Visit note: vocational college, automation department

They teach PLC programming and want a bench model of an automatic warehouse: a Cartesian storage module that fetches a workpiece from a pick-up place and stores it in one of six bays. Students must address the bays by column and by level. Other colleges have asked for the same, so plan on 150 a year.

**What it connects to**
- Their PLC panel stands beside it, so no controller is needed. It gives 24 V DC, of which the module may draw 22 W, and its stop button cuts that supply.
- Signals go through 2 mm safety patch leads or two 25-way D-sub cables, one for inputs and one for outputs. Both must work.
- The benches have air at 0.4 to 0.6 MPa.
- Workpieces are shared with other stations: round, 35 mm across, 25 mm tall, metal or plastic, 30 g to 0.2 kg. Seven come with each module.

**What it must do**
- Report whether each bay and the pick-up place is full, whatever the workpiece is made of.
- Take a workpiece from the pick-up place to the farthest bay within 30 s.
- Return to a position within 0.5 mm.
- When the stop is pressed, everything stays where it is and a held workpiece isn't dropped.
- Survive wrong programs. Students will drive it into its ends and into its own shelves.
- No movement may press steadily on a hand with more than 150 N.

**Size and handling**
- It must stay within 650 mm wide, 520 mm deep and 600 mm high, moving parts included.
- 20 kg at most, because two people lift it into a cupboard after class.
- Teachers want to shift the position sensors along the travel with a hex key.

**Design reasoning**

**What the brief fixes**

Three things shape this machine: students will crash it, a stop must freeze it, and hands will be in it. The load itself is small. A 0.2 kg workpiece weighs 2 N, and I put the whole lifted head at about 14 N. The forces that matter are those the drives can make when something is in the way.

**Rack and axes**

Addressing by column and level rules out a single row. That leaves three columns on two levels, or two on three. A third level lengthens the mast, which travels and carries a motor on top; a third column only lengthens a beam that stands still. So I take two shelves of three bays at 70 mm pitch, with floors 194 and 294 mm above the bench, and a pick-up platform to the left of the rack.

A mast travels along a beam behind the rack, a head climbs the mast, and the head reaches forward 60 mm. Drawn back, the finger tips stand 10 mm behind the shelves and a held workpiece 6.5 mm, so the mast can pass.

The stations need 6 to 238.5 mm of travel; the axis has -18 to 250. The lift works from -26 at the lower shelf to 89 above the upper one, including a 15 mm hop out of the bay, within -35 to 130.

**Screws, and how hard they may push**

For travel and lift I compare a toothed belt with a ball screw. On a 10 mm pulley radius the head's 14 N turns the lift's shaft with 0.14 N m, which needs a brake when power goes. On a 5 mm lead it gives 14 x 5 / 2π = 11 N mm, which the drag of a 30:1 gearbox with a shorted motor should hold. Both axes therefore get a rolled 16 x 5 ball screw and the same 37 mm, 24 V gearmotor. The screw is stronger than the load needs, but it is a stock size with a standard flanged nut.

At its 1.47 N m stall torque the motor would push with 1.47 x 2π x 0.9 / 0.005 = 1660 N. That breaks the hand limit, and exceeds the 1.4 kN that the screw's bearing pair allows. A current limiter for each motor holds it to 0.266 A; at 555 N for each ampere above the idle 0.1 A, that is 92 N. The speed is 280 rpm x 5 mm / 60 = 23 mm/s.

A preloaded angular-contact pair takes each screw's thrust. The travel screw's far end floats in a plain ball bearing. The lift screw is held at the bottom and guided by its nut, with its top in the coupling. A helical beam coupling joins motor and screw, because the motor can't be set exactly on the screw's line, and a rigid sleeve would put that error into the gearbox.

**Beam and mast**

Both are 80 x 20 aluminium profile, with guide rails on the outer slots, 60 mm apart. The travel has 15 mm rails and the lift 12 mm ones, with one long block on each rail. If the top of the lift motor meets an obstacle, 92 N acts 418 mm above the travel screw: 38 N m, or 19 N m for each block.

**The reaching head**

Reach needs only two positions and the bench has air, so a third screw and motor would be weight on the lift for nothing. I use a twin-rod cylinder, bore 10, stroke 60; its two rods keep the gripper from turning. At 0.6 MPa it pushes with 2 x 78.5 mm² x 0.6 = 94 N.

The rods are the weak link in a crash. With the head out, the finger tips stand 176 mm ahead of the cylinder. A full lift push plus the head's weight, 106 N, gives 106 x 176 / (2 x 21.2 mm³) = 440 MPa in the 6 mm rods, which I expect to yield near 400. The lift can't simply be locked out, since it must hop with the head in a bay. So a relay, held in by the cylinder's "drawn back" switch, drops when the head goes out: it blocks the travel and lays a resistor across the lift motor. That leaves 67 N, or 81 N with the weight: 336 MPa at the finger tips, 310 at the grip centre. The price is a lift that creeps at 5 to 8 mm/s there.

The parallel gripper gives 27 N a jaw at 0.4 MPa. Even at a friction of 0.1, two jaws hold 5.4 N against 2 N. The aluminium fingers stand 38 mm apart when open, and their V seats centre the workpiece.

**Stopping without dropping**

At rest the relays short both motors. The reach valve is a 5/3 with closed centre, which traps the air. The grip valve is a 5/2 with two coils and no spring, which stays as it was last switched; a spring would close open jaws at every stop. The relay board feeds its "shut" coil while the grip output is off, as it does with the reach valve's "back" coil. Every coil is fed from the 24 V that the stop cuts. But when the stop is released with the outputs off, a head that is out draws back and open jaws shut, without a command and perhaps on a hand. That is still open: the relay board must keep both valves' coils dead until someone resets it.

At each end of both screw axes a roller switch breaks the coil of its own direction, 1.5 mm before urethane buffers.

**Seeing workpieces and positions**

Inductive sensors miss plastic, so the platform has a photoelectric sensor looking up through its floor, and each bay a lever switch. The switch needs 0.08 N; the lightest workpiece weighs 0.3 N. Inductive sensors mark the four travel stations and two levels by a steel flag on each axis, and the motors' encoders count between them. With the four end switches and the cylinder's two, that makes 23 inputs and 6 outputs, which fit the two 25-way connectors.

**Deck, box and lines**

A plain plate with tapped holes would fix every sensor for good. The deck is instead made of slotted planks, 25 mm between slots, screwed between two 30 x 30 side rails. Sensor brackets slide along a slot after two screws are loosened.

The junction box at the front right carries 31 sockets on top and the D-subs behind. Four 4 mm air tubes and the moving cables run through two energy chains, 10 x 40 mm inside, tied at both ends.

At 150 a year nothing repays a mould or die. Profiles are sawn and tapped, sheet parts laser-cut and bent, and carriages, bearing blocks and motor plates milled from 6061. Bay plates and platform are milled acetal. Guides, screws, motors, pneumatics, chains and switches are bought.

**Assembly and service**

Deck first, then the beam with its rails. The front rail is the datum; the rear one is tightened after the carriage has been run along it. The travel screw, the mast and the lift screw follow, then head, valves, rack and box. Rack and platform are set from the gripper. The coupling's hubs are held in line by two half shells while the motor plate is tightened. For service, four screws free the socket panel; with its three plugs pulled, four more free the box cover, and the loom's gland stays in the tray.

**Check against the brief**

- Size: met. About 575 mm wide with the head at its left end, 457 deep, 530 high with the motor cable. The beam stands 3 mm past the left side rail.
- Mass: met by estimate, 15.5 kg; to be weighed.
- Power: not shown yet. On paper it is 0.84 A x 24 V = 20.2 W, only 8% under the 22 W, so the draw must be measured with both motors at their current limit. The grip valve's 1 W coils take 0.04 A of that, one at a time; a 2.5 W coil would take 0.1 A and leave almost nothing to spare.
- Farthest bay in 30 s: met by calculation. 232.5 mm at 23 mm/s takes 10 s, two slow hops up to 6 s, reach and grip 3 s: 19 s.
- 0.5 mm: to be tested. The encoder gives 384 counts a millimetre, but the motor's run-on and the mast's give decide.
- Hand force: met for steady push: 106 N for the lift going down, 94 N reach, 92 N travel, 40 N a jaw at 0.6 MPa.
- Stop: missed for jaws that are moving, which finish their stroke, and for a held workpiece if the bench's air is then shut off; the rest is to be tested. The lift has no brake and relies on gearbox drag. The grip relies on air, so shutting off the bench's supply can drop a workpiece. A pilot-operated check valve with a hand release must trap the air in the gripper's closing line. Its place, the branch from the opening line that unlocks it and the new run of the tubes have to be worked out; how long it holds 0.2 kg has to be tested.
- Wrong programs: to be tested. The thinnest margins that I have found are the rods', 336 against about 400 MPa, and the shelf ears', about 180 against 205 MPa in shear if a finger presses on a shelf's end.
- Both connections: all 29 signals are on the sockets and on the D-subs. The inputs are switched to 0 V, and each encoder gives 384 x 23 = 8800 counts a second. Can your PLC's inputs take both?
- Six bays by column and level, workpieces reported, seven workpieces supplied, sensors moved with a hex key: met.

The model that follows has neither the check valve nor the reset for the valves' coils. Both must be in and tried before a module goes to a college. Jaws that are moving when the stop is pressed still finish their stroke, 6 mm each at most: is that acceptable to you?

design.py (build123d, millimetres) builds the pieces and their assembly, and ends with product, the parts list, where each made piece names the folder of its shop programs. Its other words: bodies: what moves as one, the first standing still; joins: how the copies of a body hold; joints: a tree, each at 0 in the pose drawn; stops: copies that meet at the end of a range; loops: pins that close a linkage; couples: gears, screws, belts and cables; followers: pushed along until they touch; cables: drawn only; order: each copy with the way it comes from, and how far; show: about six seconds of the product at work; yearly: how many are made in a year; spec: the ratings, loads, sizes and flows of such a product; drives: what moves each axis; tools: tool points with their payload; unit: two parts of one bought reducer or screw. Part 1 of 4:

FILE: design.py
"""Cartesian storage module trainer: two ball-screw axes and a reach cylinder carry a pneumatic gripper to six bays."""

import math
from collections import defaultdict
from functools import cache

from build123d import *


# ---------------------------------------------------------------- sizes

# Metric threads and their holes
PITCH = {3: 0.5, 4: 0.7, 5: 0.8}
CORE = {3: 2.5, 4: 3.3, 5: 4.2}
CLEAR = {3: 3.4, 4: 4.5, 5: 5.5}
HEAD = {3: 5.5, 4: 7, 5: 8.5}
SPOT = {3: 6.5, 5: 10}  # counterbores
SINK_D = {3: 6.9, 5: 11.4}  # countersinks for ISO 10642
CLINCH_D = 4.2  # hole for a self-clinching nut or standoff M3
RUN_OUT = 4  # pitches drilled below a blind thread
LEAD_IN = 0.5
WASHER_T = {4: 0.8, 5: 1}
DOWEL_D, DOWEL_SLIP, DOWEL_L = 4, 4.02, 12

# T-slots (mouth, lip, width, depth of the upright side, depth): slot 6 of the 20 series, slot 8 of the 30 series
SLOT_6 = (6.2, 1.8, 11, 3.4, 6.1)
SLOT_DECK = (6.2, 1.8, 11, 4.3, 7)
SLOT_8 = (8.2, 2.2, 16.5, 5.2, 9)
CELL, CELL_R, WALL = 20, 1.5, 1.8
END_TAP = 15
SLOT_NUT_ENDS, SLOT_BALL_D, SLOT_BALL_AT = (-5, 7), 2.5, 5  # roll-in nuts, whose sprung ball keeps them in their place
COVER_WALL, COVER_BARB, COVER_PLAY = 0.8, 0.5, 0.05  # the cover strip that closes the mast's front slot

# Base
DECK_Z, DECK_W, DECK_D = 50, 500, 450
SLOT_PITCH, PLANKS = 25, 5
PLANK_W, PLANK_H = 3 * SLOT_PITCH, 20  # thickness
PLANK_GAP = 0.6  # at each seam, for the extrusions' +-0.4 in width
EDGE_W, EDGE_PORTS = 1.5 * SLOT_PITCH, (11, 29)  # two screws at each end keep the rail, and the rack on it, from turning
EDGE_GROOVES = (8, 13, 18)
SIDE, SIDE_CORE, SIDE_R = 30, 6.8, 2
SIDE_X = (DECK_W + SIDE) / 2
PORT_Y = [*EDGE_PORTS, *(k * PLANK_W + s * SLOT_PITCH for k in range(1, PLANKS + 1) for s in (-1, 1)), *(DECK_D - y for y in EDGE_PORTS[::-1])]
CAP_T, CAP_BITE, CAP_BARBS = 3.5, 0.04, (3, 5.5, 8)  # the barbs are 7.3 across when free, and drawn as crushed in the core
FOOT_D, FOOT_TIP, FOOT_H, FOOT_Y, FOOT_GRIP = 30, 21, 20, 17, 8

# Rack
RACK_X, RACK_Y, POST_SPAN, POST_TOP = -67.5, SLOT_PITCH, 235, 298
POST_X = (RACK_X - POST_SPAN / 2, RACK_X + POST_SPAN / 2)
POST_FOOT = (52, 30, 5)
POST_FOOT_HOLES = 40
SHELF_Z = (194, 294)
SHELF_Y = RACK_Y - CELL / 2
SHELF_W, SHELF_D, SHELF_H, SHELF_R = 214, 71, 30, 4
THIN, THIN_R = 1.5, 2  # box: sheet, inner bend radius
SHELF_T, SHELF_BEND = 2, 3  # shelves, S355
THICK, THICK_R, STIFF_R = 3, 3, 6  # brackets; the larger radius is for S355
BAY_PITCH, BAY_Y, BAY_D, BAY_LEAD = 70, 35, 38, 1.5
BAYS = (-BAY_PITCH, 0, BAY_PITCH)
BAY_PLATE_W, BAY_PLATE_T = 212, 5
FRONT_SCREWS = [(x, 10) for x in (-99, 0, 99)]
REAR_SCREWS = [(x, 65) for x in (-99, -35, 35, 99)]
BAY_SWITCH_X, BAY_SWITCH_Z = -12, -14  # a workpiece presses the roller 1.5 past its switching point
LEVER_SLOT = (0.5, 20, 8)  # place, length, width
BAR_W, BAR_D, BAR_H, BAR_T = 210, 30, 25, 3  # stock angle
PIECE_D, PIECE_H, PIECE_EDGE = 35, 25, 1  # workpieces
SPARES = [(192, 318), (230, 318), (192, 356), (230, 356), (192, 394), (230, 394), (192, 432)]

# Pick-up platform
PLATFORM = (-230, SHELF_Y + BAY_Y, 199)
PLATFORM_W, PLATFORM_D = 69, 70
PLATFORM_SCREW_X, PLATFORM_SCREW_Y, PLATFORM_NOTCH = 12, 26, 4
HOLDER_W, HOLDER_H, HOLDER_FRONT, HOLDER_REAR, HOLDER_LIP, HOLDER_LEG = 40, 28, -34, 32, -20, 16
HOLDER_ARM, HOLDER_TAB_H, HOLDER_BOLTS = -5, 43, (-18, -35)
EYE_D, EYE_L, EYE_TAIL, EYE_GAP, EYE_WINDOW = 18, 53, 12, 4, 14

# Both screw axes, in an axis frame: x along the screw towards the motor, z up from the profile's face
AXIS_Y, AXIS_H, BEAM_W = 250, 25, 80
RAIL_Y, BUFFER_Y = 30, 10
PLATE_HOLE, PLATE_SINK = 5.8, 5.2  # a motor plate is centred on its ball screw before its screws are tightened
SCREW_D, LEAD, TRACK_R, TRACK_D = 15.6, 5, 1.65, 16.2  # rolled ball screw 1605
NUT_D, NUT_L, FLANGE_D, FLANGE_W, FLANGE_T, NUT_PCD = 28, 32, 48, 40, 10, 38  # ball nut DIN 69051 form B
NUT_HOLES = [(NUT_PCD / 2 * math.cos(math.radians(a)), NUT_PCD / 2 * math.sin(math.radians(a))) for a in (0, 45, 135, 180, 225, 315)]
NUT_SCREWS = NUT_HOLES[:4]
NUT_BORE = NUT_D + 0.5  # the nut takes its place from the screw before its flange is tightened
JOURNAL_D, SHOULDER_D, SHOULDER_L, DRIVE_D, DRIVE_IN = 10, 12.6, 4, 8, 7.5  # the drive end stops in the coupling's hub, short of the coils
BEARING_D, BEARING_W, BEARING_RING = 22, 6, 13.8  # a preloaded pair of 7900 takes each screw's thrust (1.4 kN allowed), and a 6900 floats
BEARING_PROUD = 0.3  # a pair is up to 0.25 narrow, and the retainer must still clamp its outer rings
SEAT_L = 2 * BEARING_W - BEARING_PROUD
BLOCK_T, BLOCK_H, BLOCK_LIP_D, BLOCK_GRIP = 14, 42, 19, 29.5
ACCESS_D, ACCESS_Y = 9, 21  # a key's way to the mast foot's screws
RETAINER_W, RETAINER_HOLES = 30, 22
SPACER_L, FLOAT = 2.5, 2
LOCKNUT_W, LOCKNUT_D, LOCKNUT_H = 16, 18, 6  # bearing locknut M10 x 1
CLIP_D, CLIP_T = 8, 1
COUPLING_D, COUPLING_L, SET_SCREW_AT, SET_SCREW_L, FLAT = 19, 25, 4.5, 6, 0.5  # stock beam coupling 19 x 25
HELIX_PITCH, HELIX_CUT, HELIX_TURNS = 1.5, 0.5, 6  # the cut between its hubs
MOTOR_D, GEARBOX_L, CAN_D, CAN_L, HOOD_AT, MOTOR_L = 37, 30, 35, 60, 40, 73
BOSS_D, BOSS_L, SHAFT_D, SHAFT_L, MOTOR_PCD = 12, 6, 6, 20.5, 31  # face of a 37 mm gearmotor
MOTOR_HOLES = [(MOTOR_PCD / 2 * math.cos(math.radians(a)), MOTOR_PCD / 2 * math.sin(math.radians(a))) for a in (45, 135, 225, 315)]
CAP_HOLE, CAP_SLOPE, SHEATH_D = (-8, 6 - MOTOR_L), 25, 5
BUFFER_D, BUFFER_H, BUFFER_GRIP = 12.7, 9.5, 3
KEEL_Z, KEEL_GAP = 3, 0.5
# Miniature guides: rail width, height, hole pitch; block width, height, length, holes across, holes along, their depth
MGN15H = dict(w=15, h=10, pitch=40, block_w=32, block_h=16, block_l=58.8, across=25, along=25, tap=4)
MGN12H = dict(w=12, h=8, pitch=25, block_w=27, block_h=13, block_l=45.4, across=20, along=20, tap=3.5)
RAIL_SPOT = 4.5

# Travel axis (its x is the product's x)
BEAM_TOP, BEAM_FROM, BEAM_TO = 82, -283, 164
BEAM_FEET, BEAM_FOOT, BEAM_FOOT_HOLES, BEAM_FOOT_GRIP = (-140, 20), (20, 116, 12), 100, 6.5
TRAVEL = dict(guide=MGN15H, rail=(-265, 380), fixed=(0, 3, 5, 7, 9), at=-227, length=59, width=96, top=48, grip=26.5, block=117, range=(-18, 250))
TRAVEL_PLATE = dict(t=10, width=60, top=61, cores=(-10, 10))
FLAG_X, FLAG_W, FLAG_TOP, FLAG_H, FLAG_REACH = -181, 28, 124, 22, 38
FLAG_SCREWS, FLAG_SCREW_Z = (FLAG_X - 9, FLAG_X + 9), 107

# Lift axis (its x is the product's z)
MAST_X, MAST_FOOT_T, MAST_TOP = -172, 10, 444
MAST_BASE = BEAM_TOP + TRAVEL["top"]
MAST_FROM = MAST_BASE + MAST_FOOT_T
MAST_FOOT_GRIP, MAST_FOOT_SCREWS, MAST_FOOT_DOWEL = 4.5, ((-221, RAIL_Y), (MAST_X - AXIS_H, ACCESS_Y)), -209
LIFT = dict(guide=MGN12H, rail=(165, 275), fixed=(0, 4, 6, 8, 10), at=211, length=54, width=90, top=45, grip=27, block=163, range=(-35, 130))
LIFT_PLATE = dict(t=8, width=BEAM_W, top=49, cores=(-30, 30))
LIFT_THREAD_TO = 414
CORES = (-30, -10, 10, 30)

# Head: twin-rod cylinder 10 x 60 and long-stroke parallel gripper 16
REACH, JAW_STROKE, JAW_CLOSE = 60, 6, 5.3
CYL = (MAST_X - LIFT["top"], 212, 243)  # mounting face, front face, middle
CYL_T, CYL_W, CYL_L, CYL_BORE, ROD_D, ROD_SPAN = 17, 42, 106, 10, 6, 18
CYL_HOLES, CYL_HOLE_SPAN, CYL_GRIP, CYL_PORTS, REEDS = (8, 68), 34, 13.5, (22, 100), (28, 86)
YOKE_GAP, YOKE_T = 2, 8
REED_D, REED_L, REED_IN = 4, 22, 2
ADAPTER_T, ADAPTER_LEG, ADAPTER_GRIP = 6, 36, 2.5
GRIPPER = (-236, CYL[1] - YOKE_GAP - YOKE_T - ADAPTER_T, 238)  # middle of its rear face
GRIPPER_W, GRIPPER_T, GRIPPER_L, GUIDE_W, GUIDE_T, GUIDE_L = 30, 24, 42, 38, 11, 8
GRIPPER_HOLES, GRIPPER_HOLE_SPAN, GRIPPER_PORTS = 24, 16, ((8, 8), (24, -5))
JAW_OUT, JAW_T, JAW_H, JAW_TIP, JAW_HOLES = 15.5, 5, 8, 67, (56, 63)
FINGER_H, FINGER_ROOT, FINGER_ROOT_T, FINGER_IN, FINGER_OUT, FINGER_TIP, FINGER_R = 16, 53, 6.5, 19, 28, 100, 5
VEE_ANGLE, VEE_R = 32, 14  # the flanks are steeper than dry friction (24), and catch a workpiece 1.8 off centre
GRIP_REACH = GRIPPER[1] - PLATFORM[1] - REACH
GRIP_ABOVE = 18  # grip centre above a bay's floor
TUBE_D, LEAD_D = 4, 3

# Sensors and switches
PROX_W, PROX_HEAD, PROX_TAIL, PROX_TAIL_T, PROX_HOLES = 18, 33, 6, 9, 10.5  # inductive sensor of the SN04 pattern
SWITCH_L, SWITCH_H, SWITCH_T = 27.8, 15.9, 10.3  # V-type microswitch, holes 22.2 x 10.3
SWITCH_HOLES = ((-11.1, 5.15), (11.1, -5.15))
LEVER_PIVOT, LEVER_TIP, LEVER_W, LEVER_T, LEVER_SWING = (-10, 9.5), (17, 14), 5, 0.4, 12.5
ROLLER_Y, ROLLER_D = 17.1, 4.8  # its top is 19.5 from the switch's middle when free, and switches at 15.5
STAND_Y, STAND_SLOT, STAND_REAR, STAND_W = 180, 8 * SLOT_PITCH, 207, 20
PROX_GAP = 2  # half the sensors' range
PROX_Z, PROX_STAND = FLAG_TOP - THICK - PROX_GAP - PROX_HEAD, dict(top=100, foot=44, screws=32)
LIMIT_Z, LIMIT_STAND = 105, dict(top=119.5, foot=28, screws=16)
LIMIT_BITE = 14  # from a switch's middle to its flag at the buffers, 1.5 after it has switched
STATIONS = [PLATFORM[0] - GRIPPER[0], *(RACK_X + x - GRIPPER[0] for x in BAYS)]  # travel at the platform and the three columns
TIERS = [z + GRIP_ABOVE - GRIPPER[2] for z in SHELF_Z]  # lift at the two shelves
LIMIT_X = (FLAG_X - FLAG_W / 2 + TRAVEL["range"][0] - LIMIT_BITE, FLAG_X + FLAG_W / 2 + TRAVEL["range"][1] + LIMIT_BITE)

# Behind the mast
VANE_Y, VANE_TIP, VANE_H, VANE_BACK_H = AXIS_Y + LIFT["width"] / 2, -154, 24, 56
VANE_SCREWS = ((-202, 233.5), (-202, 256))
BACK_X, BACK_T, BACK_R = MAST_X + CELL, 3, 3
BACK_FRONT, BACK_STEP, BACK_REAR, BACK_TOP, BACK_SHOULDER, BACK_KNEE = 270, 336, 388, 433, 392, 148
BACK_SCREWS, BACK_FLANGE = (215, 290, 365), -194
FIELD_SLOT, FIELD_PITCH = (16, 4), 8  # three slots keep the plate out of each sensor's field, and let no finger through (ISO 13857)
LIMIT_SET = 2  # a lift limit switch can be set this far each way, as the travel's can along the deck's slot
GROMMET_D, GROMMET_BORE, GROMMET_RIM, GROMMET_LIP = 10, 6, 13, 1.5
LIFT_PROX_Y, LIFT_LIMIT_Y = VANE_Y + THICK + PROX_GAP + PROX_HEAD, VANE_Y + 19
LIFT_PROX_Z = [LIFT["at"] + VANE_H / 2 + lift for lift in TIERS]
LIFT_LIMIT_Z = (LIFT["at"] + LIFT["range"][0] - LIMIT_BITE, LIFT["at"] + VANE_H + LIFT["range"][1] + LIMIT_BITE)
TIE_H, TIES, PLATE_TIES, POST_TIES = 6.5, (410, 382, 348, 318, 262, 207), (180, 318), (238, 80)
STRIP_Y, STRIP_Z, STRIP_W, STRIP_H, STRIP_FOOT = 321, sum(LIFT_PROX_Z) / 2, 20, 15, 2  # terminal strip
STRIP_WAYS, STRIP_PITCH, STRIP_HOLES = 10, 5, 60

# Energy chains, 10 x 40 inside. The lines lie in one layer: four tubes between two separators, and a cable outside each
CHAIN_Y, LINKS, LINK, LINK_H, LINK_WALL, BEND_L = 14.5 * SLOT_PITCH, 14, 20, 15, 2, 110
CHAIN_ROOM = (10, 40)
LINK_W = CHAIN_ROOM[1] + 4 * LINK_WALL
LINK_PLAY, LINK_BEND = 4, 42
TUBE_LANES, CABLE_LANE, SEPARATOR_AT, SEPARATOR_T = (7.5, 2.5, -2.5, -7.5), 16, 11.5, 1.5  # to the rear of the chain's middle
HARNESS_Y = CHAIN_Y - CABLE_LANE
FIXED_FOOT, MOVING_FOOT, ANCHOR_AT = 2, 8, 15  # the moving bracket is drawn in one with the 6 mm spacers under it
ANCHOR_HOLES = (-SLOT_PITCH / 2, SLOT_PITCH / 2)
COMB_FROM, COMB_TO, TOOTH_W, TOOTH_T, BAND_AT, BAND_W, BAND_T = 19.5, 25.5, 3, 2, 22, 2.5, 0.4  # each line is tied to a tooth of both end brackets
TRAVEL_CHAIN = dict(name="travel", pin=(-92, CHAIN_Y, DECK_Z + FIXED_FOOT + LINK_H / 2), along=(-1, 0, 0), normal=(0, 1, 0), run=140, rolls=-0.5, free=13)
LIFT_CHAIN = dict(name="lift", pin=(BACK_X - FIXED_FOOT - LINK_H / 2, CHAIN_Y, 387), along=(0, 0, 1), normal=(0, -1, 0), run=30, rolls=0.5, free=12)

# Valves, 18 wide, on a manifold; ports G1/8 and G1/4. The front one works the gripper
VALVE_X, VALVE_Y, VALVE_PITCH = -198, 83.5, 19
VALVE_PLATE = (60, 43, 132, 5)  # width, front, rear, thickness
VALVE_PLATE_SCREWS = ((-18, 2 * SLOT_PITCH), (18, 2 * SLOT_PITCH), (0, 5 * SLOT_PITCH))
MANIFOLD_W, MANIFOLD_L, MANIFOLD_H, GALLERY, GALLERY_Z = 58, 57, 25, 20, 13
MANIFOLD_SCREWS = ((-10, -24), (10, 24))
VALVE_L, VALVE_W, VALVE_H, VALVE_PORT, PILOT_L, COIL_L = 42, 18, 27, 8, 20, 23
VALVE_SCREWS = ((-17, -5.5), (17, 5.5))
G18, G14 = 9.7, 13.2
AIRWAY, EXHAUST, SPOOL_Z = 4, 18, 13

# Junction box
BOX = (195, 67, DECK_Z)
BOX_W, BOX_H, BOX_GAP = 120, 90, 0.2
TRAY_LIP, TRAY_FRONT, BOX_SCREW_Y, BOX_SCREW_Z = 14, -54, (-42, 8), 9
TRAY_PLAY = 0.3  # at each side, between tray and cover, for both powder coats and the scatter of the bends
TRAY_SCREWS = [(x, k * SLOT_PITCH - BOX[1]) for x in (-30, 30) for k in (1, 4)]
PANEL_W, PANEL_D, PANEL_SCREWS = 106, 110, (96, 98)
WINDOW = (2, -4.5, 80, 97)  # middle and size
SOCKET_X, SOCKET_COLUMN, SOCKET_Y, SOCKET_ROW, SOCKET_D = -30.5, 21.5, 37, 10.5, 6  # sockets for 2 mm safety plugs, M6 x 0.75
COLUMNS = [[(SOCKET_X + c * SOCKET_COLUMN, SOCKET_Y - r * SOCKET_ROW) for r in range(n)] for c, n in enumerate((8, 8, 7, 6))]
RED_SOCKET, BLACK_SOCKET = (-20, -47), (22, -47)
LOOM_GLAND, LOOM_GLAND_D, LOOM_D, TRUNK_D = (37, 32), 25, 12, 15  # the loom swells to a trunk of eleven leads where the bays' cables join it
GLAND_NOTCH, TAB_LAP = (19, 48), 5  # the loom's gland sits in a tab of the tray, so that the cover lifts off free
REAR_GLANDS, REAR_GLAND_Z, REAR_GLAND_D = (-20, 8, 36), 34, 16
DSUB_Z, DSUB_HOLES, DSUB_HOLE_D = (54, 73), 47.04, 3.2  # D-sub 25 (IEC 60807-3, shell 3)
DSUB_SHELL, DSUB_REAR, DSUB_CUT, DSUB_FLANK = (38.4, 7.9, 2), (41.3, 10.7, 3), (42.5, 11.6, 3), 80  # width, height, corner radius
BOARD_W, BOARD_T, BOARD_HOLES, BOARD_Z = 100, 1.6, 90, 10
LOOM_PLUGS = {**{name: (-45, 21 - 11.2 * k) for k, name in enumerate(("platform", "column 1", "column 2", "column 3", "left limit", "right limit"))},
              **{name: (-37.5, y) for name, y in (("lower bays", 20), ("upper bays", 6), ("workpiece", -6.5), ("reach valve", -18), ("grip valve", -28))}}
PLUGS = {**{name: (x, 32) for name, x in zip(("mast", "lift motor", "travel motor"), REAR_GLANDS)}, **LOOM_PLUGS,
         "input sockets": (-17.5, 4), "input cable": (-7, 4), "output cable": (-17, -24), "output sockets": (5, -25), "supply": (38, -3)}

UP, DOWN, LEFT, RIGHT, FRONT, REAR = (0, 0, 1), (0, 0, -1), (-1, 0, 0), (1, 0, 0), (0, -1, 0), (0, 1, 0)
STANDING = (Align.CENTER, Align.CENTER, Align.MIN)
HANGING = (Align.CENTER, Align.CENTER, Align.MAX)
CUT = Mode.SUBTRACT


# ---------------------------------------------------------------- features

def facing(point, way, along=None):
    """A place whose z points that way."""
    return Location(Plane(origin=point, z_dir=way, x_dir=along or (REAR if way[0] else RIGHT)))


def brick(x0, x1, y0, y1, z0, z1, mode=Mode.ADD):
    with Locations(((x0 + x1) / 2, (y0 + y1) / 2, (z0 + z1) / 2)):
        Box(abs(x1 - x0), abs(y1 - y0), abs(z1 - z0), mode=mode)


def rounds(d, length, way, *points, mode=Mode.ADD):
    """Cylinders that stand on these points."""
    with Locations(*(facing(p, way) for p in points)):
        Cylinder(d / 2, length, align=STANDING, mode=mode)


def holes(d, depth, face, *points):
    """Holes from these points, on a face that looks that way."""
    with Locations(*(facing(p, face) for p in points)):
        Cylinder(d / 2, depth, align=HANGING, mode=CUT)


def lead_ins(d, face, *points, width=LEAD_IN):
    with Locations(*(facing(p, face) for p in points)):
        Cone(d / 2, d / 2 + width, width, align=HANGING, mode=CUT)


def tapped(d, depth, face, *points):
    holes(d, depth, face, *points)
    holes(CORE[d], depth + RUN_OUT * PITCH[d], face, *points)


def counterbored(d, through, grip, face, *points):
    holes(CLEAR[d], through, face, *points)
    holes(SPOT[d], through - grip, face, *points)


def countersunk(d, through, face, *points):
    holes(CLEAR[d], through, face, *points)
    lead_ins(CLEAR[d], face, *points, width=(SINK_D[d] - CLEAR[d]) / 2)


def hexagon(across, z0, z1, mode=Mode.ADD):
    with BuildSketch(Plane.XY.offset(z0)) as outline:
        RegularPolygon(across / 2, 6, major_radius=False)
    extrude(outline.sketch, z1 - z0, mode=mode)


def turned(*points, mode=Mode.ADD):
    """A body of revolution about z, from (radius, z) points."""
    with BuildSketch(Plane.XZ) as half:
        Polygon(*points, align=None)
    revolve(half.sketch, Axis.Z, mode=mode)


def mirrored(half):
    return [*half, *((-x, y) for x, y in reversed(half))]


def t_slot(mouth, lip, wide, side, deep):
    return mirrored([(wide / 2 - deep + side, -deep), (wide / 2, -side), (wide / 2, -lip), (mouth / 2, -lip), (mouth / 2, 0)])


def d_shape(width, height, r):
    """The outline of a D-sub's shell; the width is taken over the rounded corners."""
    with BuildSketch() as shell:
        Trapezoid(width + 2 * r * (1 / math.tan(math.radians(DSUB_FLANK / 2)) - 1), height, DSUB_FLANK)
        fillet(shell.vertices(), r)
    return shell.sketch


def folded(path, t, r):
    """The section of a sheet that lies left of a path of square left turns, bent at inner radius r."""
    points = [Vector(p) for p in path]
    left = [Vector(a.Y - b.Y, b.X - a.X).normalized() for a, b in zip(points, points[1:])]
    inner = [p + (a + b) * t for p, a, b in zip(points, [Vector(), *left], [*left, Vector()])]
    with BuildSketch() as section:
        Polygon(*points, *reversed(inner), align=None)
        for corners, radius in ((points, r + t), (inner, r)):
            fillet([v for v in section.vertices() if any((Vector(v) - p).length < 0.01 for p in corners[1:-1])], radius)
    return section.sketch


def bent(plane, path, t, r, start, end):
    """A folded sheet, from start to end along the plane's normal."""
    extrude(plane.offset(start) * folded(path, t, r), end - start, dir=plane.z_dir)


def round_off(part, axis, radius, pick):
    """Rounds the edges along an axis whose middles pick accepts."""
    fillet([e for e in part.edges().filter_by(axis) if pick(e.center())], radius)


def near(a, b):
    return abs(a - b) < 0.01


# ---------------------------------------------------------------- profiles (all lie along x)

@cache
def series_20(cells):
    centres = [(k - (cells - 1) / 2) * CELL for k in range(cells)]
    with BuildSketch() as section:
        RectangleRounded(cells * CELL, CELL, CELL_R)
        faces = [Location((y, s * CELL / 2), 90 - 90 * s) for y in centres for s in (1, -1)]
        with Locations(*faces, *(Location((s * cells * CELL / 2, 0), -90 * s) for s in (1, -1))):
            Polygon(*t_slot(*SLOT_6), align=None, mode=CUT)
        with Locations(*((y, 0) for y in centres)):
            Circle(CORE[5] / 2, mode=CUT)
        for y in centres[1:]:
            with Locations((y - CELL / 2, 0)):
                Polygon(*mirrored([(2.7, -8.2), (2.7, -6.2), (6.1, -2.8), (6.1, 2.8), (2.7, 6.2), (2.7, 8.2)]), align=None, mode=CUT)
    return section.sketch


@cache
def series_30():
    with BuildSketch() as section:
        RectangleRounded(SIDE, SIDE, SIDE_R)
        with PolarLocations(SIDE / 2, 4):
            Polygon(*t_slot(*SLOT_8), align=None, rotation=-90, mode=CUT)
        Circle(SIDE_CORE / 2, mode=CUT)
        with GridLocations(23, 23, 2, 2):
            Circle(1.6, mode=CUT)
    return section.sketch


def deck_section(y0, y1, height, slots, webs, ports, grooves=()):
    """A hollow plank below z = 0, with upright webs, and screw ports at half the side rail's height."""
    _, _, wide, side, deep = SLOT_DECK
    with BuildSketch() as chambers:
        with Locations(((y0 + y1) / 2, -height / 2)):
            Rectangle(y1 - y0 - 2 * WALL, height - 2 * WALL)
        with Locations(*((y, 0) for y in slots)):
            Polygon(*mirrored([(wide / 2 - deep + side + 0.7, -deep - WALL), (wide / 2 + WALL, -side - 0.7), (wide / 2 + WALL, 0)]), align=None, mode=CUT)
        with Locations(*((y, 0) for y in webs)):
            Rectangle(WALL, 2 * height, mode=CUT)
        with Locations(*((y, -SIDE / 2) for y in ports)):
            RectangleRounded(8.6, 8.6, 3, mode=CUT)
    with BuildSketch() as section:
        with Locations(((y0 + y1) / 2, -height / 2)):
            RectangleRounded(y1 - y0, height, 0.6)
        add(chambers.sketch, mode=CUT)
        with Locations(*((y, 0) for y in slots)):
            Polygon(*t_slot(*SLOT_DECK), align=None, mode=CUT)
        with Locations(*((y, -SIDE / 2) for y in ports)):
            Circle(CORE[5] / 2, mode=CUT)
        for z in grooves:
            Polygon((y0, -z - 0.7), (y0 + 0.5, -z), (y0, -z + 0.7), align=None, mode=CUT)
    return section.sketch


def plank_section():
    half, slots = (PLANK_W - PLANK_GAP) / 2, (-SLOT_PITCH, 0, SLOT_PITCH)
    return deck_section(-half, half, PLANK_H, slots, slots, slots[::2])


def edge_section():
    return deck_section(0, EDGE_W - PLANK_GAP / 2, SIDE, (SLOT_PITCH,), EDGE_PORTS, EDGE_PORTS, EDGE_GROOVES)


@cache
def make_deck_plank():
    with BuildPart() as plank:
        extrude(Plane.YZ * plank_section(), DECK_W, dir=RIGHT)
        for x, face in ((0, LEFT), (DECK_W, RIGHT)):
            holes(5, END_TAP, face, *((x, y, -SIDE / 2) for y in (-SLOT_PITCH, SLOT_PITCH)))
    return plank.part


@cache
def make_edge_rail():
    with BuildPart() as rail:
        extrude(Plane.YZ * edge_section(), DECK_W, dir=RIGHT)
        for x, face in ((0, LEFT), (DECK_W, RIGHT)):
            holes(5, END_TAP, face, *((x, y, -SIDE / 2) for y in EDGE_PORTS))
    return rail.part


@cache
def make_side_rail():
    with BuildPart() as rail:
        extrude(Plane.YZ * series_30(), DECK_D, dir=RIGHT)
        counterbored(5, SIDE, SIDE - SLOT_8[4], REAR, *((x, SIDE / 2, 0) for x in PORT_Y))
    return rail.part


@cache
def make_post():
    with BuildPart() as post:
        extrude(Plane.YZ * series_20(1), POST_TOP - DECK_Z - POST_FOOT[2], dir=RIGHT)
        holes(5, END_TAP, LEFT, (0, 0, 0))
    return post.part


def make_beam():
    with BuildPart() as beam:
        extrude(Plane.YZ * series_20(4), BEAM_TO - BEAM_FROM, dir=RIGHT)
        holes(5, END_TAP, RIGHT, *((BEAM_TO - BEAM_FROM, y, 0) for y in TRAVEL_PLATE["cores"]))
    return beam.part


def make_mast():
    with BuildPart() as mast:
        extrude(Plane.YZ * series_20(4), MAST_TOP - MAST_FROM, dir=RIGHT)
        holes(5, END_TAP, LEFT, *((0, y, 0) for y in CORES))
        holes(5, END_TAP, RIGHT, *((MAST_TOP - MAST_FROM, y, 0) for y in LIFT_PLATE["cores"]))
    return mast.part


# ---------------------------------------------------------------- rack

@cache
def make_post_foot():
    length, width, t = POST_FOOT
    with BuildPart() as foot:
        with BuildSketch():
            RectangleRounded(length, width, 2)
            with GridLocations(POST_FOOT_HOLES, 0, 2, 1):
                Circle(CLEAR[5] / 2, mode=CUT)
        extrude(amount=t)
        countersunk(5, t, DOWN, (0, 0, 0))
    return foot.part


@cache
def make_shelf():
    """Origin: middle of the top, in the plane of the posts' front faces."""
    ear_top = -SHELF_T - SHELF_BEND
    with BuildPart() as shelf:
        bent(Plane.YZ, [(SHELF_D, 0), (-SHELF_T, 0), (-SHELF_T, -SHELF_H)], SHELF_T, SHELF_BEND, -SHELF_W / 2, SHELF_W / 2)
        with BuildSketch(Plane.XZ):
            with Locations((0, (-1 - SHELF_H) / 2)):
                RectangleRounded(POST_SPAN + CELL, SHELF_H - 1, SHELF_R)
            with Locations((0, 0)):
                Rectangle(SHELF_W, -2 * ear_top, mode=CUT)
            with GridLocations(SHELF_W + SHELF_T, 0, 2, 1):
                SlotOverall(2 * (SHELF_T - ear_top), SHELF_T, rotation=90, mode=CUT)
        extrude(amount=SHELF_T)
        holes(CLEAR[5], SHELF_T, FRONT, *((s * POST_SPAN / 2, -SHELF_T, -SHELF_H / 2) for s in (-1, 1)))
        holes(CLEAR[3], SHELF_T, UP, *((x, y, 0) for x, y in FRONT_SCREWS + REAR_SCREWS))
        with BuildSketch():
            with Locations(*((x + LEVER_SLOT[0], BAY_Y) for x in BAYS)):
                RectangleRounded(*LEVER_SLOT[1:], 1.5)
        extrude(amount=-SHELF_T, mode=CUT)
    return shelf.part


@cache
def make_bay_plate():
    with BuildPart() as plate:
        with BuildSketch():
            with Locations((0, SHELF_D / 2)):
                RectangleRounded(BAY_PLATE_W, SHELF_D, 2)
            with Locations(*((x, BAY_Y) for x in BAYS)):
                Circle(BAY_D / 2, mode=CUT)
            with Locations(*FRONT_SCREWS, *REAR_SCREWS):
                Circle(CLEAR[3] / 2, mode=CUT)
        extrude(amount=BAY_PLATE_T)
        lead_ins(BAY_D, UP, *((x, BAY_Y, BAY_PLATE_T) for x in BAYS), width=BAY_LEAD)
    return plate.part


BAR_Y = BAY_Y + SWITCH_T / 2
BAR_HOLES = [(x + BAY_SWITCH_X + u, BAR_Y, BAY_SWITCH_Z + v) for x in BAYS for u, v in SWITCH_HOLES]


def bar_section():
    with BuildSketch() as section:
        with Locations((BAR_Y, -SHELF_T)):
            Polygon((0, 0), (0, -BAR_H), (BAR_T, -BAR_H), (BAR_T, -BAR_T), (BAR_D, -BAR_T), (BAR_D, 0), align=None)
    return section.sketch


@cache
def make_switch_bar():
    """Carries a shelf's three bay switches"""
    with BuildPart() as bar:
        extrude(Plane.YZ * bar_section(), BAR_W / 2, both=True)
        holes(3, BAR_T, UP, *((x, y, -SHELF_T) for x, y in REAR_SCREWS))
        holes(3, BAR_T, FRONT, *BAR_HOLES)
    return bar.part


NOTCH_SCREWS, PLATFORM_SCREWS = ([(s * PLATFORM_SCREW_X, t * PLATFORM_SCREW_Y) for s in (-1, 1)] for t in (-1, 1))
HOLDER_TAB_X = POST_X[0] - CELL / 2 - PLATFORM[0]


def make_platform():
    """Its rear screws lie flush, under the workpiece's way out."""
    with BuildPart() as plate:
        with BuildSketch():
            RectangleRounded(PLATFORM_W, PLATFORM_D, 2)
            Circle(BAY_D / 2, mode=CUT)
            with Locations(*NOTCH_SCREWS):
                Circle(PLATFORM_NOTCH / 2, mode=CUT)
                Rectangle(PLATFORM_NOTCH, PLATFORM_D, align=(Align.CENTER, Align.MAX), mode=CUT)
        extrude(amount=BAY_PLATE_T)
        lead_ins(BAY_D, UP, (0, 0, BAY_PLATE_T), width=BAY_LEAD)
        countersunk(3, BAY_PLATE_T, UP, *((x, y, BAY_PLATE_T) for x, y in PLATFORM_SCREWS))
    return plate.part


def make_platform_bracket():
    """The platform's floor, with an arm to the left post."""
    with BuildPart() as bracket:
        brick(-HOLDER_W / 2, HOLDER_W / 2, HOLDER_FRONT, HOLDER_REAR, -THICK, 0)
        round_off(bracket, Axis.Z, 2, lambda p: near(p.Y, HOLDER_REAR))
        bent(Plane.XZ, [(HOLDER_TAB_X, -HOLDER_TAB_H), (HOLDER_TAB_X, 0), (HOLDER_W / 2, 0)], THICK, STIFF_R, -HOLDER_ARM, -HOLDER_FRONT)
        round_off(bracket, Axis.Z, 3, lambda p: near(p.X, HOLDER_W / 2) and near(p.Y, HOLDER_ARM))
        round_off(bracket, Axis.X, 2, lambda p: near(p.Z, -HOLDER_TAB_H))
        holes(CLEAR[5], THICK, RIGHT, *((HOLDER_TAB_X, RACK_Y - PLATFORM[1], z) for z in HOLDER_BOLTS))
        holes(CLEAR[3], THICK, UP, *((x, y, 0) for x, y in NOTCH_SCREWS))
        holes(3, THICK, UP, *((x, y, 0) for x, y in PLATFORM_SCREWS))
        holes(EYE_WINDOW, THICK, UP, (0, 0, 0))
    return bracket.part


def make_sensor_holder():
    """Hangs under the platform's front screws, and holds the workpiece sensor."""
    with BuildPart() as holder:
        bent(Plane.YZ, [(HOLDER_LIP, -THICK), (HOLDER_FRONT, -THICK), (HOLDER_FRONT, -HOLDER_H), (HOLDER_LEG, -HOLDER_H)], THICK, THICK_R, -HOLDER_W / 2, HOLDER_W / 2)
        round_off(holder, Axis.Z, 2, lambda p: near(p.Y, HOLDER_LIP) or near(p.Y, HOLDER_LEG))
        holes(3, THICK, UP, *((x, y, -THICK) for x, y in NOTCH_SCREWS))
        holes(EYE_D + 0.5, THICK, DOWN, (0, 0, -HOLDER_H))
    return holder.part


@cache
def make_workpiece():
    with BuildPart() as piece:
        Cylinder(PIECE_D / 2, PIECE_H, align=STANDING)
        chamfer(piece.edges().filter_by(GeomType.CIRCLE), PIECE_EDGE)
    return piece.part


# ---------------------------------------------------------------- screw axes

@cache
def make_beam_foot():
    with BuildPart() as foot:
        Box(*BEAM_FOOT, align=STANDING)
        holes(CLEAR[5], BEAM_FOOT[2], DOWN, *((0, s * BEAM_FOOT_HOLES / 2, 0) for s in (-1, 1)))
        counterbored(5, BEAM_FOOT[2], BEAM_FOOT_GRIP, DOWN, *((0, s * RAIL_Y, 0) for s in (-1, 1)))
    return foot.part


RETAINER_SCREWS = [(s * RETAINER_HOLES / 2, t * RETAINER_HOLES / 2) for s in (-1, 1) for t in (-1, 1)]
BLOCK_TAP = 7.5


@cache
def make_bearing_block():
    """Its seat opens at x = 0, towards the thread."""
    with BuildPart() as block:
        brick(0, BLOCK_T, -BEAM_W / 2, BEAM_W / 2, 0, BLOCK_H)
        holes(BLOCK_LIP_D, BLOCK_T, LEFT, (0, 0, AXIS_H))
        holes(BEARING_D, SEAT_L, LEFT, (0, 0, AXIS_H))
        lead_ins(BEARING_D, LEFT, (0, 0, AXIS_H))
        holes(ACCESS_D, BLOCK_T, LEFT, *((0, s * ACCESS_Y, AXIS_H) for s in (-1, 1)))
        tapped(3, BLOCK_TAP, LEFT, *((0, y, AXIS_H + z) for y, z in RETAINER_SCREWS))
        counterbored(5, BLOCK_H, BLOCK_GRIP, UP, *((BLOCK_T / 2, s * RAIL_Y, BLOCK_H) for s in (-1, 1)))
    return block.part


@cache
def make_bearing_retainer():
    with BuildPart() as retainer:
        with BuildSketch():
            RectangleRounded(RETAINER_W, RETAINER_W, 3)
            Circle(BLOCK_LIP_D / 2, mode=CUT)
            with Locations(*RETAINER_SCREWS):
                Circle(CLEAR[3] / 2, mode=CUT)
        extrude(amount=THICK)
    return retainer.part


SPACER_BORE = JOURNAL_D + 0.1


@cache
def make_bearing_spacer():
    with BuildPart() as spacer:
        Cylinder(SHOULDER_D / 2, SPACER_L, align=STANDING)
        Hole(SPACER_BORE / 2)
    return spacer.part


def keel_width(axis):
    return 2 * (RAIL_Y - KEEL_GAP) - axis["guide"]["block_w"]


def block_screws(axis):
    g = axis["guide"]
    return [(g["block_l"] / 2 + a * g["along"] / 2, r * RAIL_Y + b * g["across"] / 2) for a in (-1, 1) for r in (-1, 1) for b in (-1, 1)]


NUT_TAP, SMALL_TAP = 9.5, 7.5


def carriage(axis):
    """Sits on both guide blocks and holds the ball nut, whose flange bears on its far end."""
    length, top = axis["length"], axis["top"]
    with BuildPart() as body:
        brick(0, length, -axis["width"] / 2, axis["width"] / 2, axis["guide"]["block_h"], top)
        brick(0, length, -keel_width(axis) / 2, keel_width(axis) / 2, KEEL_Z, top)
        holes(NUT_BORE, length, RIGHT, (length, 0, AXIS_H))
        lead_ins(NUT_BORE, RIGHT, (length, 0, AXIS_H))
        tapped(5, NUT_TAP, RIGHT, *((length, y, AXIS_H + z) for y, z in NUT_SCREWS))
        counterbored(3, top - axis["guide"]["block_h"], axis["grip"], UP, *((x, y, top) for x, y in block_screws(axis)))
    return body.part


FOOT_TAPS = [(x - TRAVEL["at"], s * y, TRAVEL["top"]) for x, y in MAST_FOOT_SCREWS for s in (-1, 1)]
FOOT_DOWELS = [(MAST_FOOT_DOWEL - TRAVEL["at"], s * RAIL_Y, TRAVEL["top"]) for s in (-1, 1)]
FLAG_TAPS = [(x - TRAVEL["at"], -TRAVEL["width"] / 2, FLAG_SCREW_Z - BEAM_TOP) for x in FLAG_SCREWS]


def make_travel_carriage():
    with BuildPart() as body:
        add(carriage(TRAVEL))
        tapped(5, NUT_TAP, UP, *FOOT_TAPS)
        holes(DOWEL_D, DOWEL_L / 2 + 1, UP, *FOOT_DOWELS)
        tapped(3, SMALL_TAP, FRONT, *FLAG_TAPS)
    return body.part


CYL_SCREWS = [(CYL[1] + y, CYL[2] + s * CYL_HOLE_SPAN / 2) for y in CYL_HOLES for s in (-1, 1)]
CYL_TAPS = [(z - LIFT["at"], y - AXIS_Y, LIFT["top"]) for y, z in CYL_SCREWS]
VANE_TAPS = [(z - LIFT["at"], LIFT["width"] / 2, MAST_X - x) for x, z in VANE_SCREWS]


def make_lift_carriage():
    with BuildPart() as body:
        add(carriage(LIFT))
        tapped(3, SMALL_TAP, UP, *CYL_TAPS)
        tapped(3, SMALL_TAP, REAR, *VANE_TAPS)
    return body.part


def motor_plate(size):
    """Lies on the profile's end at z = 0, with y up from the profile's face."""
    t = size["t"]
    with BuildPart() as plate:
        with BuildSketch():
            with Locations((0, (size["top"] - CELL) / 2)):
                RectangleRounded(size["width"], size["top"] + CELL, CELL_R)
        extrude(amount=t)
        holes(BOSS_D, t, UP, (0, AXIS_H, t))
        lead_ins(BOSS_D, UP, (0, AXIS_H, t))
        holes(CLEAR[3], t, UP, *((x, AXIS_H + y, t) for x, y in MOTOR_HOLES))
        holes(PLATE_HOLE, t, UP, *((x, -CELL / 2, t) for x in size["cores"]))
        holes(SPOT[5], PLATE_SINK, UP, *((x, -CELL / 2, t) for x in size["cores"]))
    return plate.part


def make_travel_motor_plate():
    return motor_plate(TRAVEL_PLATE)


def make_lift_motor_plate():
    return motor_plate(LIFT_PLATE)


MAST_FOOT_HOLES = [(x - MAST_X, s * y) for x, y in MAST_FOOT_SCREWS for s in (-1, 1)]
MAST_FOOT_DOWELS = [(MAST_FOOT_DOWEL - MAST_X, s * RAIL_Y) for s in (-1, 1)]


def make_mast_foot():
    """Origin: underside, below the middle of the mast's left face"""
    toe = MAST_X - TRAVEL["at"]
    with BuildPart() as foot:
        with BuildSketch():
            with Locations(((CELL - toe) / 2, 0)):
                RectangleRounded(toe + CELL, BEAM_W, CELL_R)
            with Locations(*MAST_FOOT_HOLES):
                Circle(CLEAR[5] / 2, mode=CUT)
            with Locations(*MAST_FOOT_DOWELS):
                Circle(DOWEL_SLIP / 2, mode=CUT)
        extrude(amount=MAST_FOOT_T)
        counterbored(5, MAST_FOOT_T, MAST_FOOT_GRIP, DOWN, *((CELL / 2, y, 0) for y in CORES))
    return foot.part


def make_travel_flag():
    """Passes over the position sensors and presses the limit switches. Origin: top, at the carriage's front face."""
    with BuildPart() as flag:
        bent(Plane.YZ, [(0, -FLAG_H), (0, 0), (-FLAG_REACH, 0)], THICK, THICK_R, -FLAG_W / 2, FLAG_W / 2)
        round_off(flag, Axis.Z, 2, lambda p: near(p.Y, -FLAG_REACH))
        holes(CLEAR[3], THICK, REAR, *((x - FLAG_X, 0, FLAG_SCREW_Z - FLAG_TOP) for x in FLAG_SCREWS))
    return flag.part


def stand(size, taps):
    """An inverted T on the deck. Origin: bottom of its front face."""
    bend, depth, height = THICK + STIFF_R, STAND_REAR - STAND_Y, size["top"] - DECK_Z
    with BuildPart() as bracket:
        bent(Plane.YZ, [(0, height), (0, 0), (depth, 0)], THICK, STIFF_R, -STAND_W / 2, STAND_W / 2)
        with BuildSketch():
            with Locations((0, (bend + THICK + depth) / 2)):
                RectangleRounded(size["foot"], depth - bend - THICK, 2)
        extrude(amount=THICK)
        round_off(bracket, Axis.Y, 2, lambda p: near(p.Z, height))
        holes(CLEAR[4], THICK, DOWN, *((s * size["screws"] / 2, STAND_SLOT - STAND_Y, 0) for s in (-1, 1)))
        holes(3, THICK, FRONT, *taps)
    return bracket.part


PROX_TAPS = [(s * PROX_HOLES / 2, 0, PROX_Z - DECK_Z) for s in (-1, 1)]
LIMIT_TAPS = [(s * v, 0, LIMIT_Z - DECK_Z + u) for u, v in SWITCH_HOLES for s in (-1, 1)]


@cache
def make_sensor_bracket():
    return stand(PROX_STAND, PROX_TAPS)


@cache
def make_limit_bracket():
    return stand(LIMIT_STAND, LIMIT_TAPS)


# ---------------------------------------------------------------- energy chains and what holds them

def chain_bends(chain, position):
    """The bend at each pin when the axis stands at that position."""
    start = chain["run"] + chain["rolls"] * position
    heading = lambda s: 180 * min(max((s - start) / BEND_L, 0), 1)
    return [heading((k + 0.5) * LINK) - heading((k - 0.5) * LINK) for k in range(LINKS)]


def chain_pins(chain):
    """The place of each pin, with x along the link that starts there."""
    place, pins = facing(chain["pin"], chain["normal"], chain["along"]), []
    for bend in chain_bends(chain, 0):
        pins.append(place * Rot(0, 0, bend))
        place = pins[-1] * Pos(LINK, 0, 0)
    return [*pins, place]


def anchor_screws(chain, moving):
    """Where the screws of an end bracket meet the face that it stands on."""
    if moving:
        return [chain_pins(chain)[-1] * facing((ANCHOR_AT, LINK_H / 2 + MOVING_FOOT, z), FRONT) for z in ANCHOR_HOLES]
    return [chain_pins(chain)[0] * facing((-ANCHOR_AT, -LINK_H / 2 - FIXED_FOOT, z), REAR) for z in ANCHOR_HOLES]


def on_mast(x, y, z):
    """A point of the product, measured from the middle of the mast's left face at the bench."""
    return x - MAST_X, y - AXIS_Y, z


BACK_BOTTOM = round(anchor_screws(TRAVEL_CHAIN, True)[0].position.Z, 3) - BACK_T
BACK_TAPS = [on_mast(BACK_X, y, z) for y, z in (
    *((LIFT_PROX_Y, z + s * PROX_HOLES / 2) for z in LIFT_PROX_Z for s in (-1, 1)),
    *((STRIP_Y, STRIP_Z + s * STRIP_HOLES / 2) for s in (-1, 1)),
    *((p.position.Y, p.position.Z) for p in anchor_screws(LIFT_CHAIN, False)))]
LIMIT_SLOTS = [(LIFT_LIMIT_Y - u, z + s * v) for z, s in zip(LIFT_LIMIT_Z, (1, -1)) for u, v in SWITCH_HOLES]
BACK_FLANGE_TAPS = [on_mast(*p.position) for p in anchor_screws(TRAVEL_CHAIN, True)]
GROMMET = (BACK_X, CHAIN_Y + CABLE_LANE, round(chain_pins(TRAVEL_CHAIN)[-1].position.Z, 1))

def make_mast_plate():
    """Carries the lift's sensors and switches with their terminals, and one end of each chain."""
    front, step, rear = (y - AXIS_Y for y in (BACK_FRONT, BACK_STEP, BACK_REAR))
    with BuildPart() as plate:
        bent(Plane.XZ, [(BACK_FLANGE - MAST_X, BACK_BOTTOM), (CELL + BACK_T, BACK_BOTTOM), (CELL + BACK_T, BACK_KNEE)], BACK_T, BACK_R, -rear, -step)
        with BuildSketch(Plane.YZ.offset(CELL)) as web:
            Polygon((front, BACK_KNEE), (rear, BACK_KNEE), (rear, BACK_SHOULDER), (step, BACK_SHOULDER), (step - CELL, BACK_TOP), (front, BACK_TOP), align=None)
            fillet([v for v in web.vertices() if v.Y > BACK_KNEE + 1 or near(v.X, front)], 4)
        extrude(amount=BACK_T)
        with BuildSketch(Plane.YZ.offset(CELL)):
            with Locations(*((VANE_Y + THICK / 2 - AXIS_Y, z) for z in LIFT_PROX_Z)):
                with GridLocations(0, FIELD_PITCH, 1, 3):
                    SlotOverall(*FIELD_SLOT)
            with Locations(*((y - AXIS_Y, z) for y, z in LIMIT_SLOTS)):
                SlotCenterToCenter(2 * LIMIT_SET, CLEAR[3], rotation=90)
        extrude(amount=BACK_T, mode=CUT)
        holes(GROMMET_D, BACK_T, LEFT, on_mast(*GROMMET))
        holes(CLEAR[4], BACK_T, LEFT, *((CELL, RAIL_Y, z) for z in BACK_SCREWS))
        holes(3, BACK_T, LEFT, *BACK_TAPS)
        holes(3, BACK_T, UP, *BACK_FLANGE_TAPS)
    return plate.part


VANE_FACE = round(anchor_screws(LIFT_CHAIN, True)[0].position.X, 3)
VANE_ANCHOR_TAPS = [(0, p.position.Y - VANE_Y, p.position.Z - LIFT["at"]) for p in anchor_screws(LIFT_CHAIN, True)]


def make_lift_flag():
    """Trips the lift's sensors and switches, and pulls the chain. Origin: its outer corner, at the carriage's bottom"""
    back, tip, arm = MAST_X - LIFT["guide"]["block_h"] - VANE_FACE, VANE_TIP - VANE_FACE, BACK_REAR - VANE_Y
    with BuildPart() as flag:
        bent(Plane.XY, [(0, arm), (0, 0), (back, 0)], THICK, THICK_R, 0, VANE_BACK_H)
        brick(back, tip, 0, THICK, 0, VANE_H)
        round_off(flag, Axis.X, 3, lambda p: near(p.Y, arm))
        round_off(flag, Axis.Y, 2, lambda p: near(p.X, back) and p.Z > VANE_H - 1)
        holes(CLEAR[3], THICK, FRONT, *((x - VANE_FACE, 0, z - LIFT["at"]) for x, z in VANE_SCREWS))
        holes(3, THICK, LEFT, *VANE_ANCHOR_TAPS)
    return flag.part


# ---------------------------------------------------------------- head (origin: middle of the gripper's rear face)

YOKE_X = CYL[0] - CYL_T / 2 - GRIPPER[0]
YOKE_Z = CYL[2] - GRIPPER[2]
ADAPTER_BOLTS = [(YOKE_X, 0, YOKE_Z + s * CYL_HOLE_SPAN / 2) for s in (-1, 1)]
ADAPTER_SCREWS = [(GRIPPER_W / 2 + ADAPTER_T, -GRIPPER_HOLES, s * GRIPPER_HOLE_SPAN / 2) for s in (-1, 1)]
ADAPTER_X, ADAPTER_H = (YOKE_X - CYL_T / 2, GRIPPER_W / 2 + ADAPTER_T), CYL_W + 4


def make_gripper_bracket():
    """An angle between the cylinder's yoke and the gripper's right side"""
    with BuildPart() as bracket:
        brick(*ADAPTER_X, 0, ADAPTER_T, YOKE_Z - ADAPTER_H / 2, YOKE_Z + ADAPTER_H / 2)
        brick(GRIPPER_W / 2, ADAPTER_X[1], -ADAPTER_LEG, 0, YOKE_Z - ADAPTER_H / 2, YOKE_Z + ADAPTER_H / 2)
        counterbored(3, ADAPTER_T, ADAPTER_GRIP, FRONT, *ADAPTER_BOLTS)
        holes(CLEAR[4], ADAPTER_T, RIGHT, *ADAPTER_SCREWS)
    return bracket.part


def finger_outline():
    back, step = JAW_OUT + FINGER_ROOT_T, FINGER_IN - JAW_OUT
    apex = JAW_CLOSE + PIECE_D / 2 / math.cos(math.radians(VEE_ANGLE))  # both flanks touch a workpiece when the jaw has closed
    mouth = (apex - FINGER_IN) / math.tan(math.radians(VEE_ANGLE))
    with BuildSketch() as outline:
        Polygon((JAW_OUT, -FINGER_ROOT), (JAW_OUT, -JAW_TIP - 1), (FINGER_IN, -JAW_TIP - 1 - step), (FINGER_IN, mouth - GRIP_REACH), (apex, -GRIP_REACH), (FINGER_IN, -mouth - GRIP_REACH),
                (FINGER_IN, -FINGER_TIP), (FINGER_OUT, -FINGER_TIP), (FINGER_OUT, -JAW_TIP - 1 - FINGER_OUT + back), (back, -JAW_TIP - 1), (back, -FINGER_ROOT), align=None)
        fillet([v for v in outline.vertices() if near(v.X, back) and near(v.Y, -JAW_TIP - 1) or near(v.Y, -JAW_TIP - 1 - step)], FINGER_R)
        fillet([v for v in outline.vertices() if near(v.X, apex)], VEE_R)
        chamfer([v for v in outline.vertices() if near(v.Y, -FINGER_TIP)], 1)
    return outline.sketch


FINGER_SCREWS = [(JAW_OUT + FINGER_ROOT_T, -y, 0) for y in JAW_HOLES]


@cache
def make_finger():
    with BuildPart() as finger:
        extrude(finger_outline(), FINGER_H / 2, both=True)
        holes(CLEAR[3], FINGER_ROOT_T, RIGHT, *FINGER_SCREWS)
    return finger.part


# ---------------------------------------------------------------- valve plate and junction box

def make_valve_plate():
    width, front, rear, t = VALVE_PLATE
    with BuildPart() as plate:
        with BuildSketch():
            with Locations((0, (front + rear) / 2 - VALVE_Y)):
                RectangleRounded(width, rear - front, 2)
            with Locations(*((x, y - VALVE_Y) for x, y in VALVE_PLATE_SCREWS)):
                Circle(CLEAR[4] / 2, mode=CUT)
        extrude(amount=t)
        holes(4, t, UP, *((x, y, t) for x, y in MANIFOLD_SCREWS))
    return plate.part


HALF, FOLD = BOX_W / 2, THIN + THIN_R
TRAY_SIDE = HALF - THIN - TRAY_PLAY
PANEL_HOLES = [(s * PANEL_SCREWS[0] / 2, t * PANEL_SCREWS[1] / 2) for s in (-1, 1) for t in (-1, 1)]
BOARD_SCREWS = [(s * BOARD_HOLES / 2, t * BOARD_HOLES / 2) for s in (-1, 1) for t in (-1, 1)]
DSUB_SCREWS = [(s * DSUB_HOLES / 2, HALF, z) for z in DSUB_Z for s in (-1, 1)]
SOCKETS = [*(p for column in COLUMNS for p in column), RED_SOCKET, BLACK_SOCKET]


def make_box_cover():
    """Front, sides and top in one sheet. Origin: middle of the box, on the deck."""
    with BuildPart() as cover:
        bent(Plane.XY, [(-HALF, HALF), (-HALF, -HALF), (HALF, -HALF), (HALF, HALF)], THIN, THIN_R, 0, BOX_H - THIN - BOX_GAP)
        brick(-HALF, HALF, -HALF, FOLD - HALF, BOX_H - FOLD, BOX_H, CUT)
        bent(Plane.YZ, [(HALF, BOX_H), (-HALF, BOX_H), (-HALF, 0)], THIN, THIN_R, FOLD - HALF, HALF - FOLD)
        brick(-HALF, HALF, FOLD - HALF, HALF, BOX_H - THIN, BOX_H)
        with BuildSketch(Plane.XY.offset(BOX_H)):
            with Locations(WINDOW[:2]):
                RectangleRounded(*WINDOW[2:], 3)
        extrude(amount=-THIN, mode=CUT)
        holes(CLINCH_D, THIN, UP, *((x, y, BOX_H) for x, y in PANEL_HOLES))
        brick(-HALF, THIN - HALF, GLAND_NOTCH[0], HALF, 0, GLAND_NOTCH[1], CUT)
        round_off(cover, Axis.X, 3, lambda p: near(p.Y, GLAND_NOTCH[0]) and near(p.Z, GLAND_NOTCH[1]))
        for face in (LEFT, RIGHT):
            holes(CLEAR[3], THIN, face, *((face[0] * HALF, y, BOX_SCREW_Z) for y in BOX_SCREW_Y))
    return cover.part


def make_box_tray():
    """Floor, rear wall, and the tab for the loom's gland"""
    inside, tab_top = TRAY_SIDE, GLAND_NOTCH[1] + TAB_LAP
    with BuildPart() as tray:
        bent(Plane.XZ, [(-inside, TRAY_LIP), (-inside, 0), (inside, 0), (inside, TRAY_LIP)], THIN, THIN_R, FOLD - HALF, -TRAY_FRONT)
        bent(Plane.YZ, [(0, 0), (HALF, 0), (HALF, BOX_H - THIN - BOX_GAP)], THIN, THIN_R, FOLD - inside, inside - FOLD)
        brick(-inside, inside, HALF - THIN, HALF, FOLD, BOX_H - THIN - BOX_GAP)
        brick(-inside, THIN - inside, GLAND_NOTCH[0] - TAB_LAP, HALF - FOLD, TRAY_LIP, tab_top)
        round_off(tray, Axis.X, 3, lambda p: near(p.Z, tab_top))
        holes(LOOM_GLAND_D + 0.4, THIN, LEFT, (-inside, *LOOM_GLAND))
        holes(CLEAR[4], THIN, DOWN, *((x, y, 0) for x, y in TRAY_SCREWS))
        holes(CLINCH_D, THIN, DOWN, *((x, y, 0) for x, y in BOARD_SCREWS))
        holes(REAR_GLAND_D + 0.4, THIN, REAR, *((x, HALF, REAR_GLAND_Z) for x in REAR_GLANDS))
        holes(DSUB_HOLE_D, THIN, REAR, *DSUB_SCREWS)
        with BuildSketch(Plane.XZ.offset(-HALF)):
            with Locations(*((0, z) for z in DSUB_Z)):
                add(d_shape(*DSUB_CUT))
        extrude(amount=THIN, mode=CUT)
        for face in (LEFT, RIGHT):
            holes(CLINCH_D, THIN, face, *((face[0] * inside, y, BOX_SCREW_Z) for y in BOX_SCREW_Y))
    return tray.part


def make_socket_panel():
    with BuildPart() as panel:
        with BuildSketch():
            RectangleRounded(PANEL_W, PANEL_D, 2)
            with Locations(*SOCKETS):
                Circle(SOCKET_D / 2 + 0.2, mode=CUT)
            with Locations(*PANEL_HOLES):
                Circle(CLEAR[3] / 2, mode=CUT)
        extrude(amount=THIN)
    return panel.part


BOARD_R, BOARD_HOLE_D = 2, 3.2


def make_relay_board():
    with BuildPart() as board:
        with BuildSketch():
            RectangleRounded(BOARD_W, BOARD_W, BOARD_R)
            with Locations(*BOARD_SCREWS):
                Circle(BOARD_HOLE_D / 2, mode=CUT)
        extrude(amount=BOARD_T)
    return board.part


# ---------------------------------------------------------------- bought: fasteners

KEY = {3: 2.5, 4: 3, 5: 4}


def shank(d, length):
    return [(0, -length), (0.38 * d, -length), (d / 2, 0.12 * d - length)]


@cache
def make_cap_screw(d, length):
    with BuildPart() as screw:
        turned(*shank(d, length), (d / 2, 0), (HEAD[d] / 2, 0), (HEAD[d] / 2, 0.9 * d), (0.45 * HEAD[d], d), (0, d))
        hexagon(KEY[d], 0.45 * d, d, CUT)
    return screw.part


@cache
def make_button_screw(length):
    with BuildPart() as screw:
        turned(*shank(3, length), (1.5, 0), (2.85, 0), (2.85, 0.25), (2.6, 0.66), (2, 1.25), (1.2, 1.65), (0, 1.65))
        hexagon(2, 0.6, 1.65, CUT)
    return screw.part


@cache
def make_countersunk_screw(d, length):
    with BuildPart() as screw:
        turned(*shank(d, length), (d / 2, -0.62 * d), (1.12 * d, 0), (0, 0))
        hexagon({3: 2, 5: 3}[d], -0.44 * d, 0, CUT)
    return screw.part


@cache
def make_set_screw():
    with BuildPart() as screw:
        turned(*shank(4, SET_SCREW_L), (2, 0), (0, 0))
        hexagon(2, -2.3, 0, CUT)
    return screw.part


@cache
def make_ring(bore, outside, height):
    """Washers, round nuts, standoffs and bearing rings."""
    with BuildPart() as ring:
        Cylinder(outside / 2, height, align=STANDING)
        Hole(bore / 2)
    return ring.part


@cache
def make_nut(d, across, height):
    corner = across / math.sqrt(3)
    with BuildPart() as nut:
        hexagon(across, 0, height)
        edge = 0.6 * (corner - across / 2)
        turned((d / 2, 0), (across / 2 - 0.05, 0), (corner + 0.05, edge), (corner + 0.05, height - edge), (across / 2 - 0.05, height), (d / 2, height), mode=Mode.INTERSECT)
    return nut.part


@cache
def make_locknut():
    """Square, with a set screw that presses a brass pad onto the thread."""
    with BuildPart() as nut:
        add(make_ring(JOURNAL_D, LOCKNUT_D, LOCKNUT_H))
        brick(-LOCKNUT_W / 2, LOCKNUT_W / 2, -LOCKNUT_W / 2, LOCKNUT_W / 2, 0, LOCKNUT_H, Mode.INTERSECT)
        with Locations(Rot(0, 0, 45) * facing((LOCKNUT_D / 2, 0, LOCKNUT_H - 3), RIGHT)):
            Cylinder(0.8, 1.5, align=HANGING, mode=CUT)
    return nut.part


@cache
def make_clinch_nut():
    with BuildPart() as nut:
        turned((1.5, -0.9), (CLINCH_D / 2, -0.9), (CLINCH_D / 2, 0), (3.15, 0), (3.15, 1.5), (1.5, 1.5))
    return nut.part


@cache
def make_dowel():
    with BuildPart() as pin:
        Cylinder(DOWEL_D / 2, DOWEL_L, align=STANDING)
        chamfer(pin.edges().filter_by(GeomType.CIRCLE), 0.4)
    return pin.part
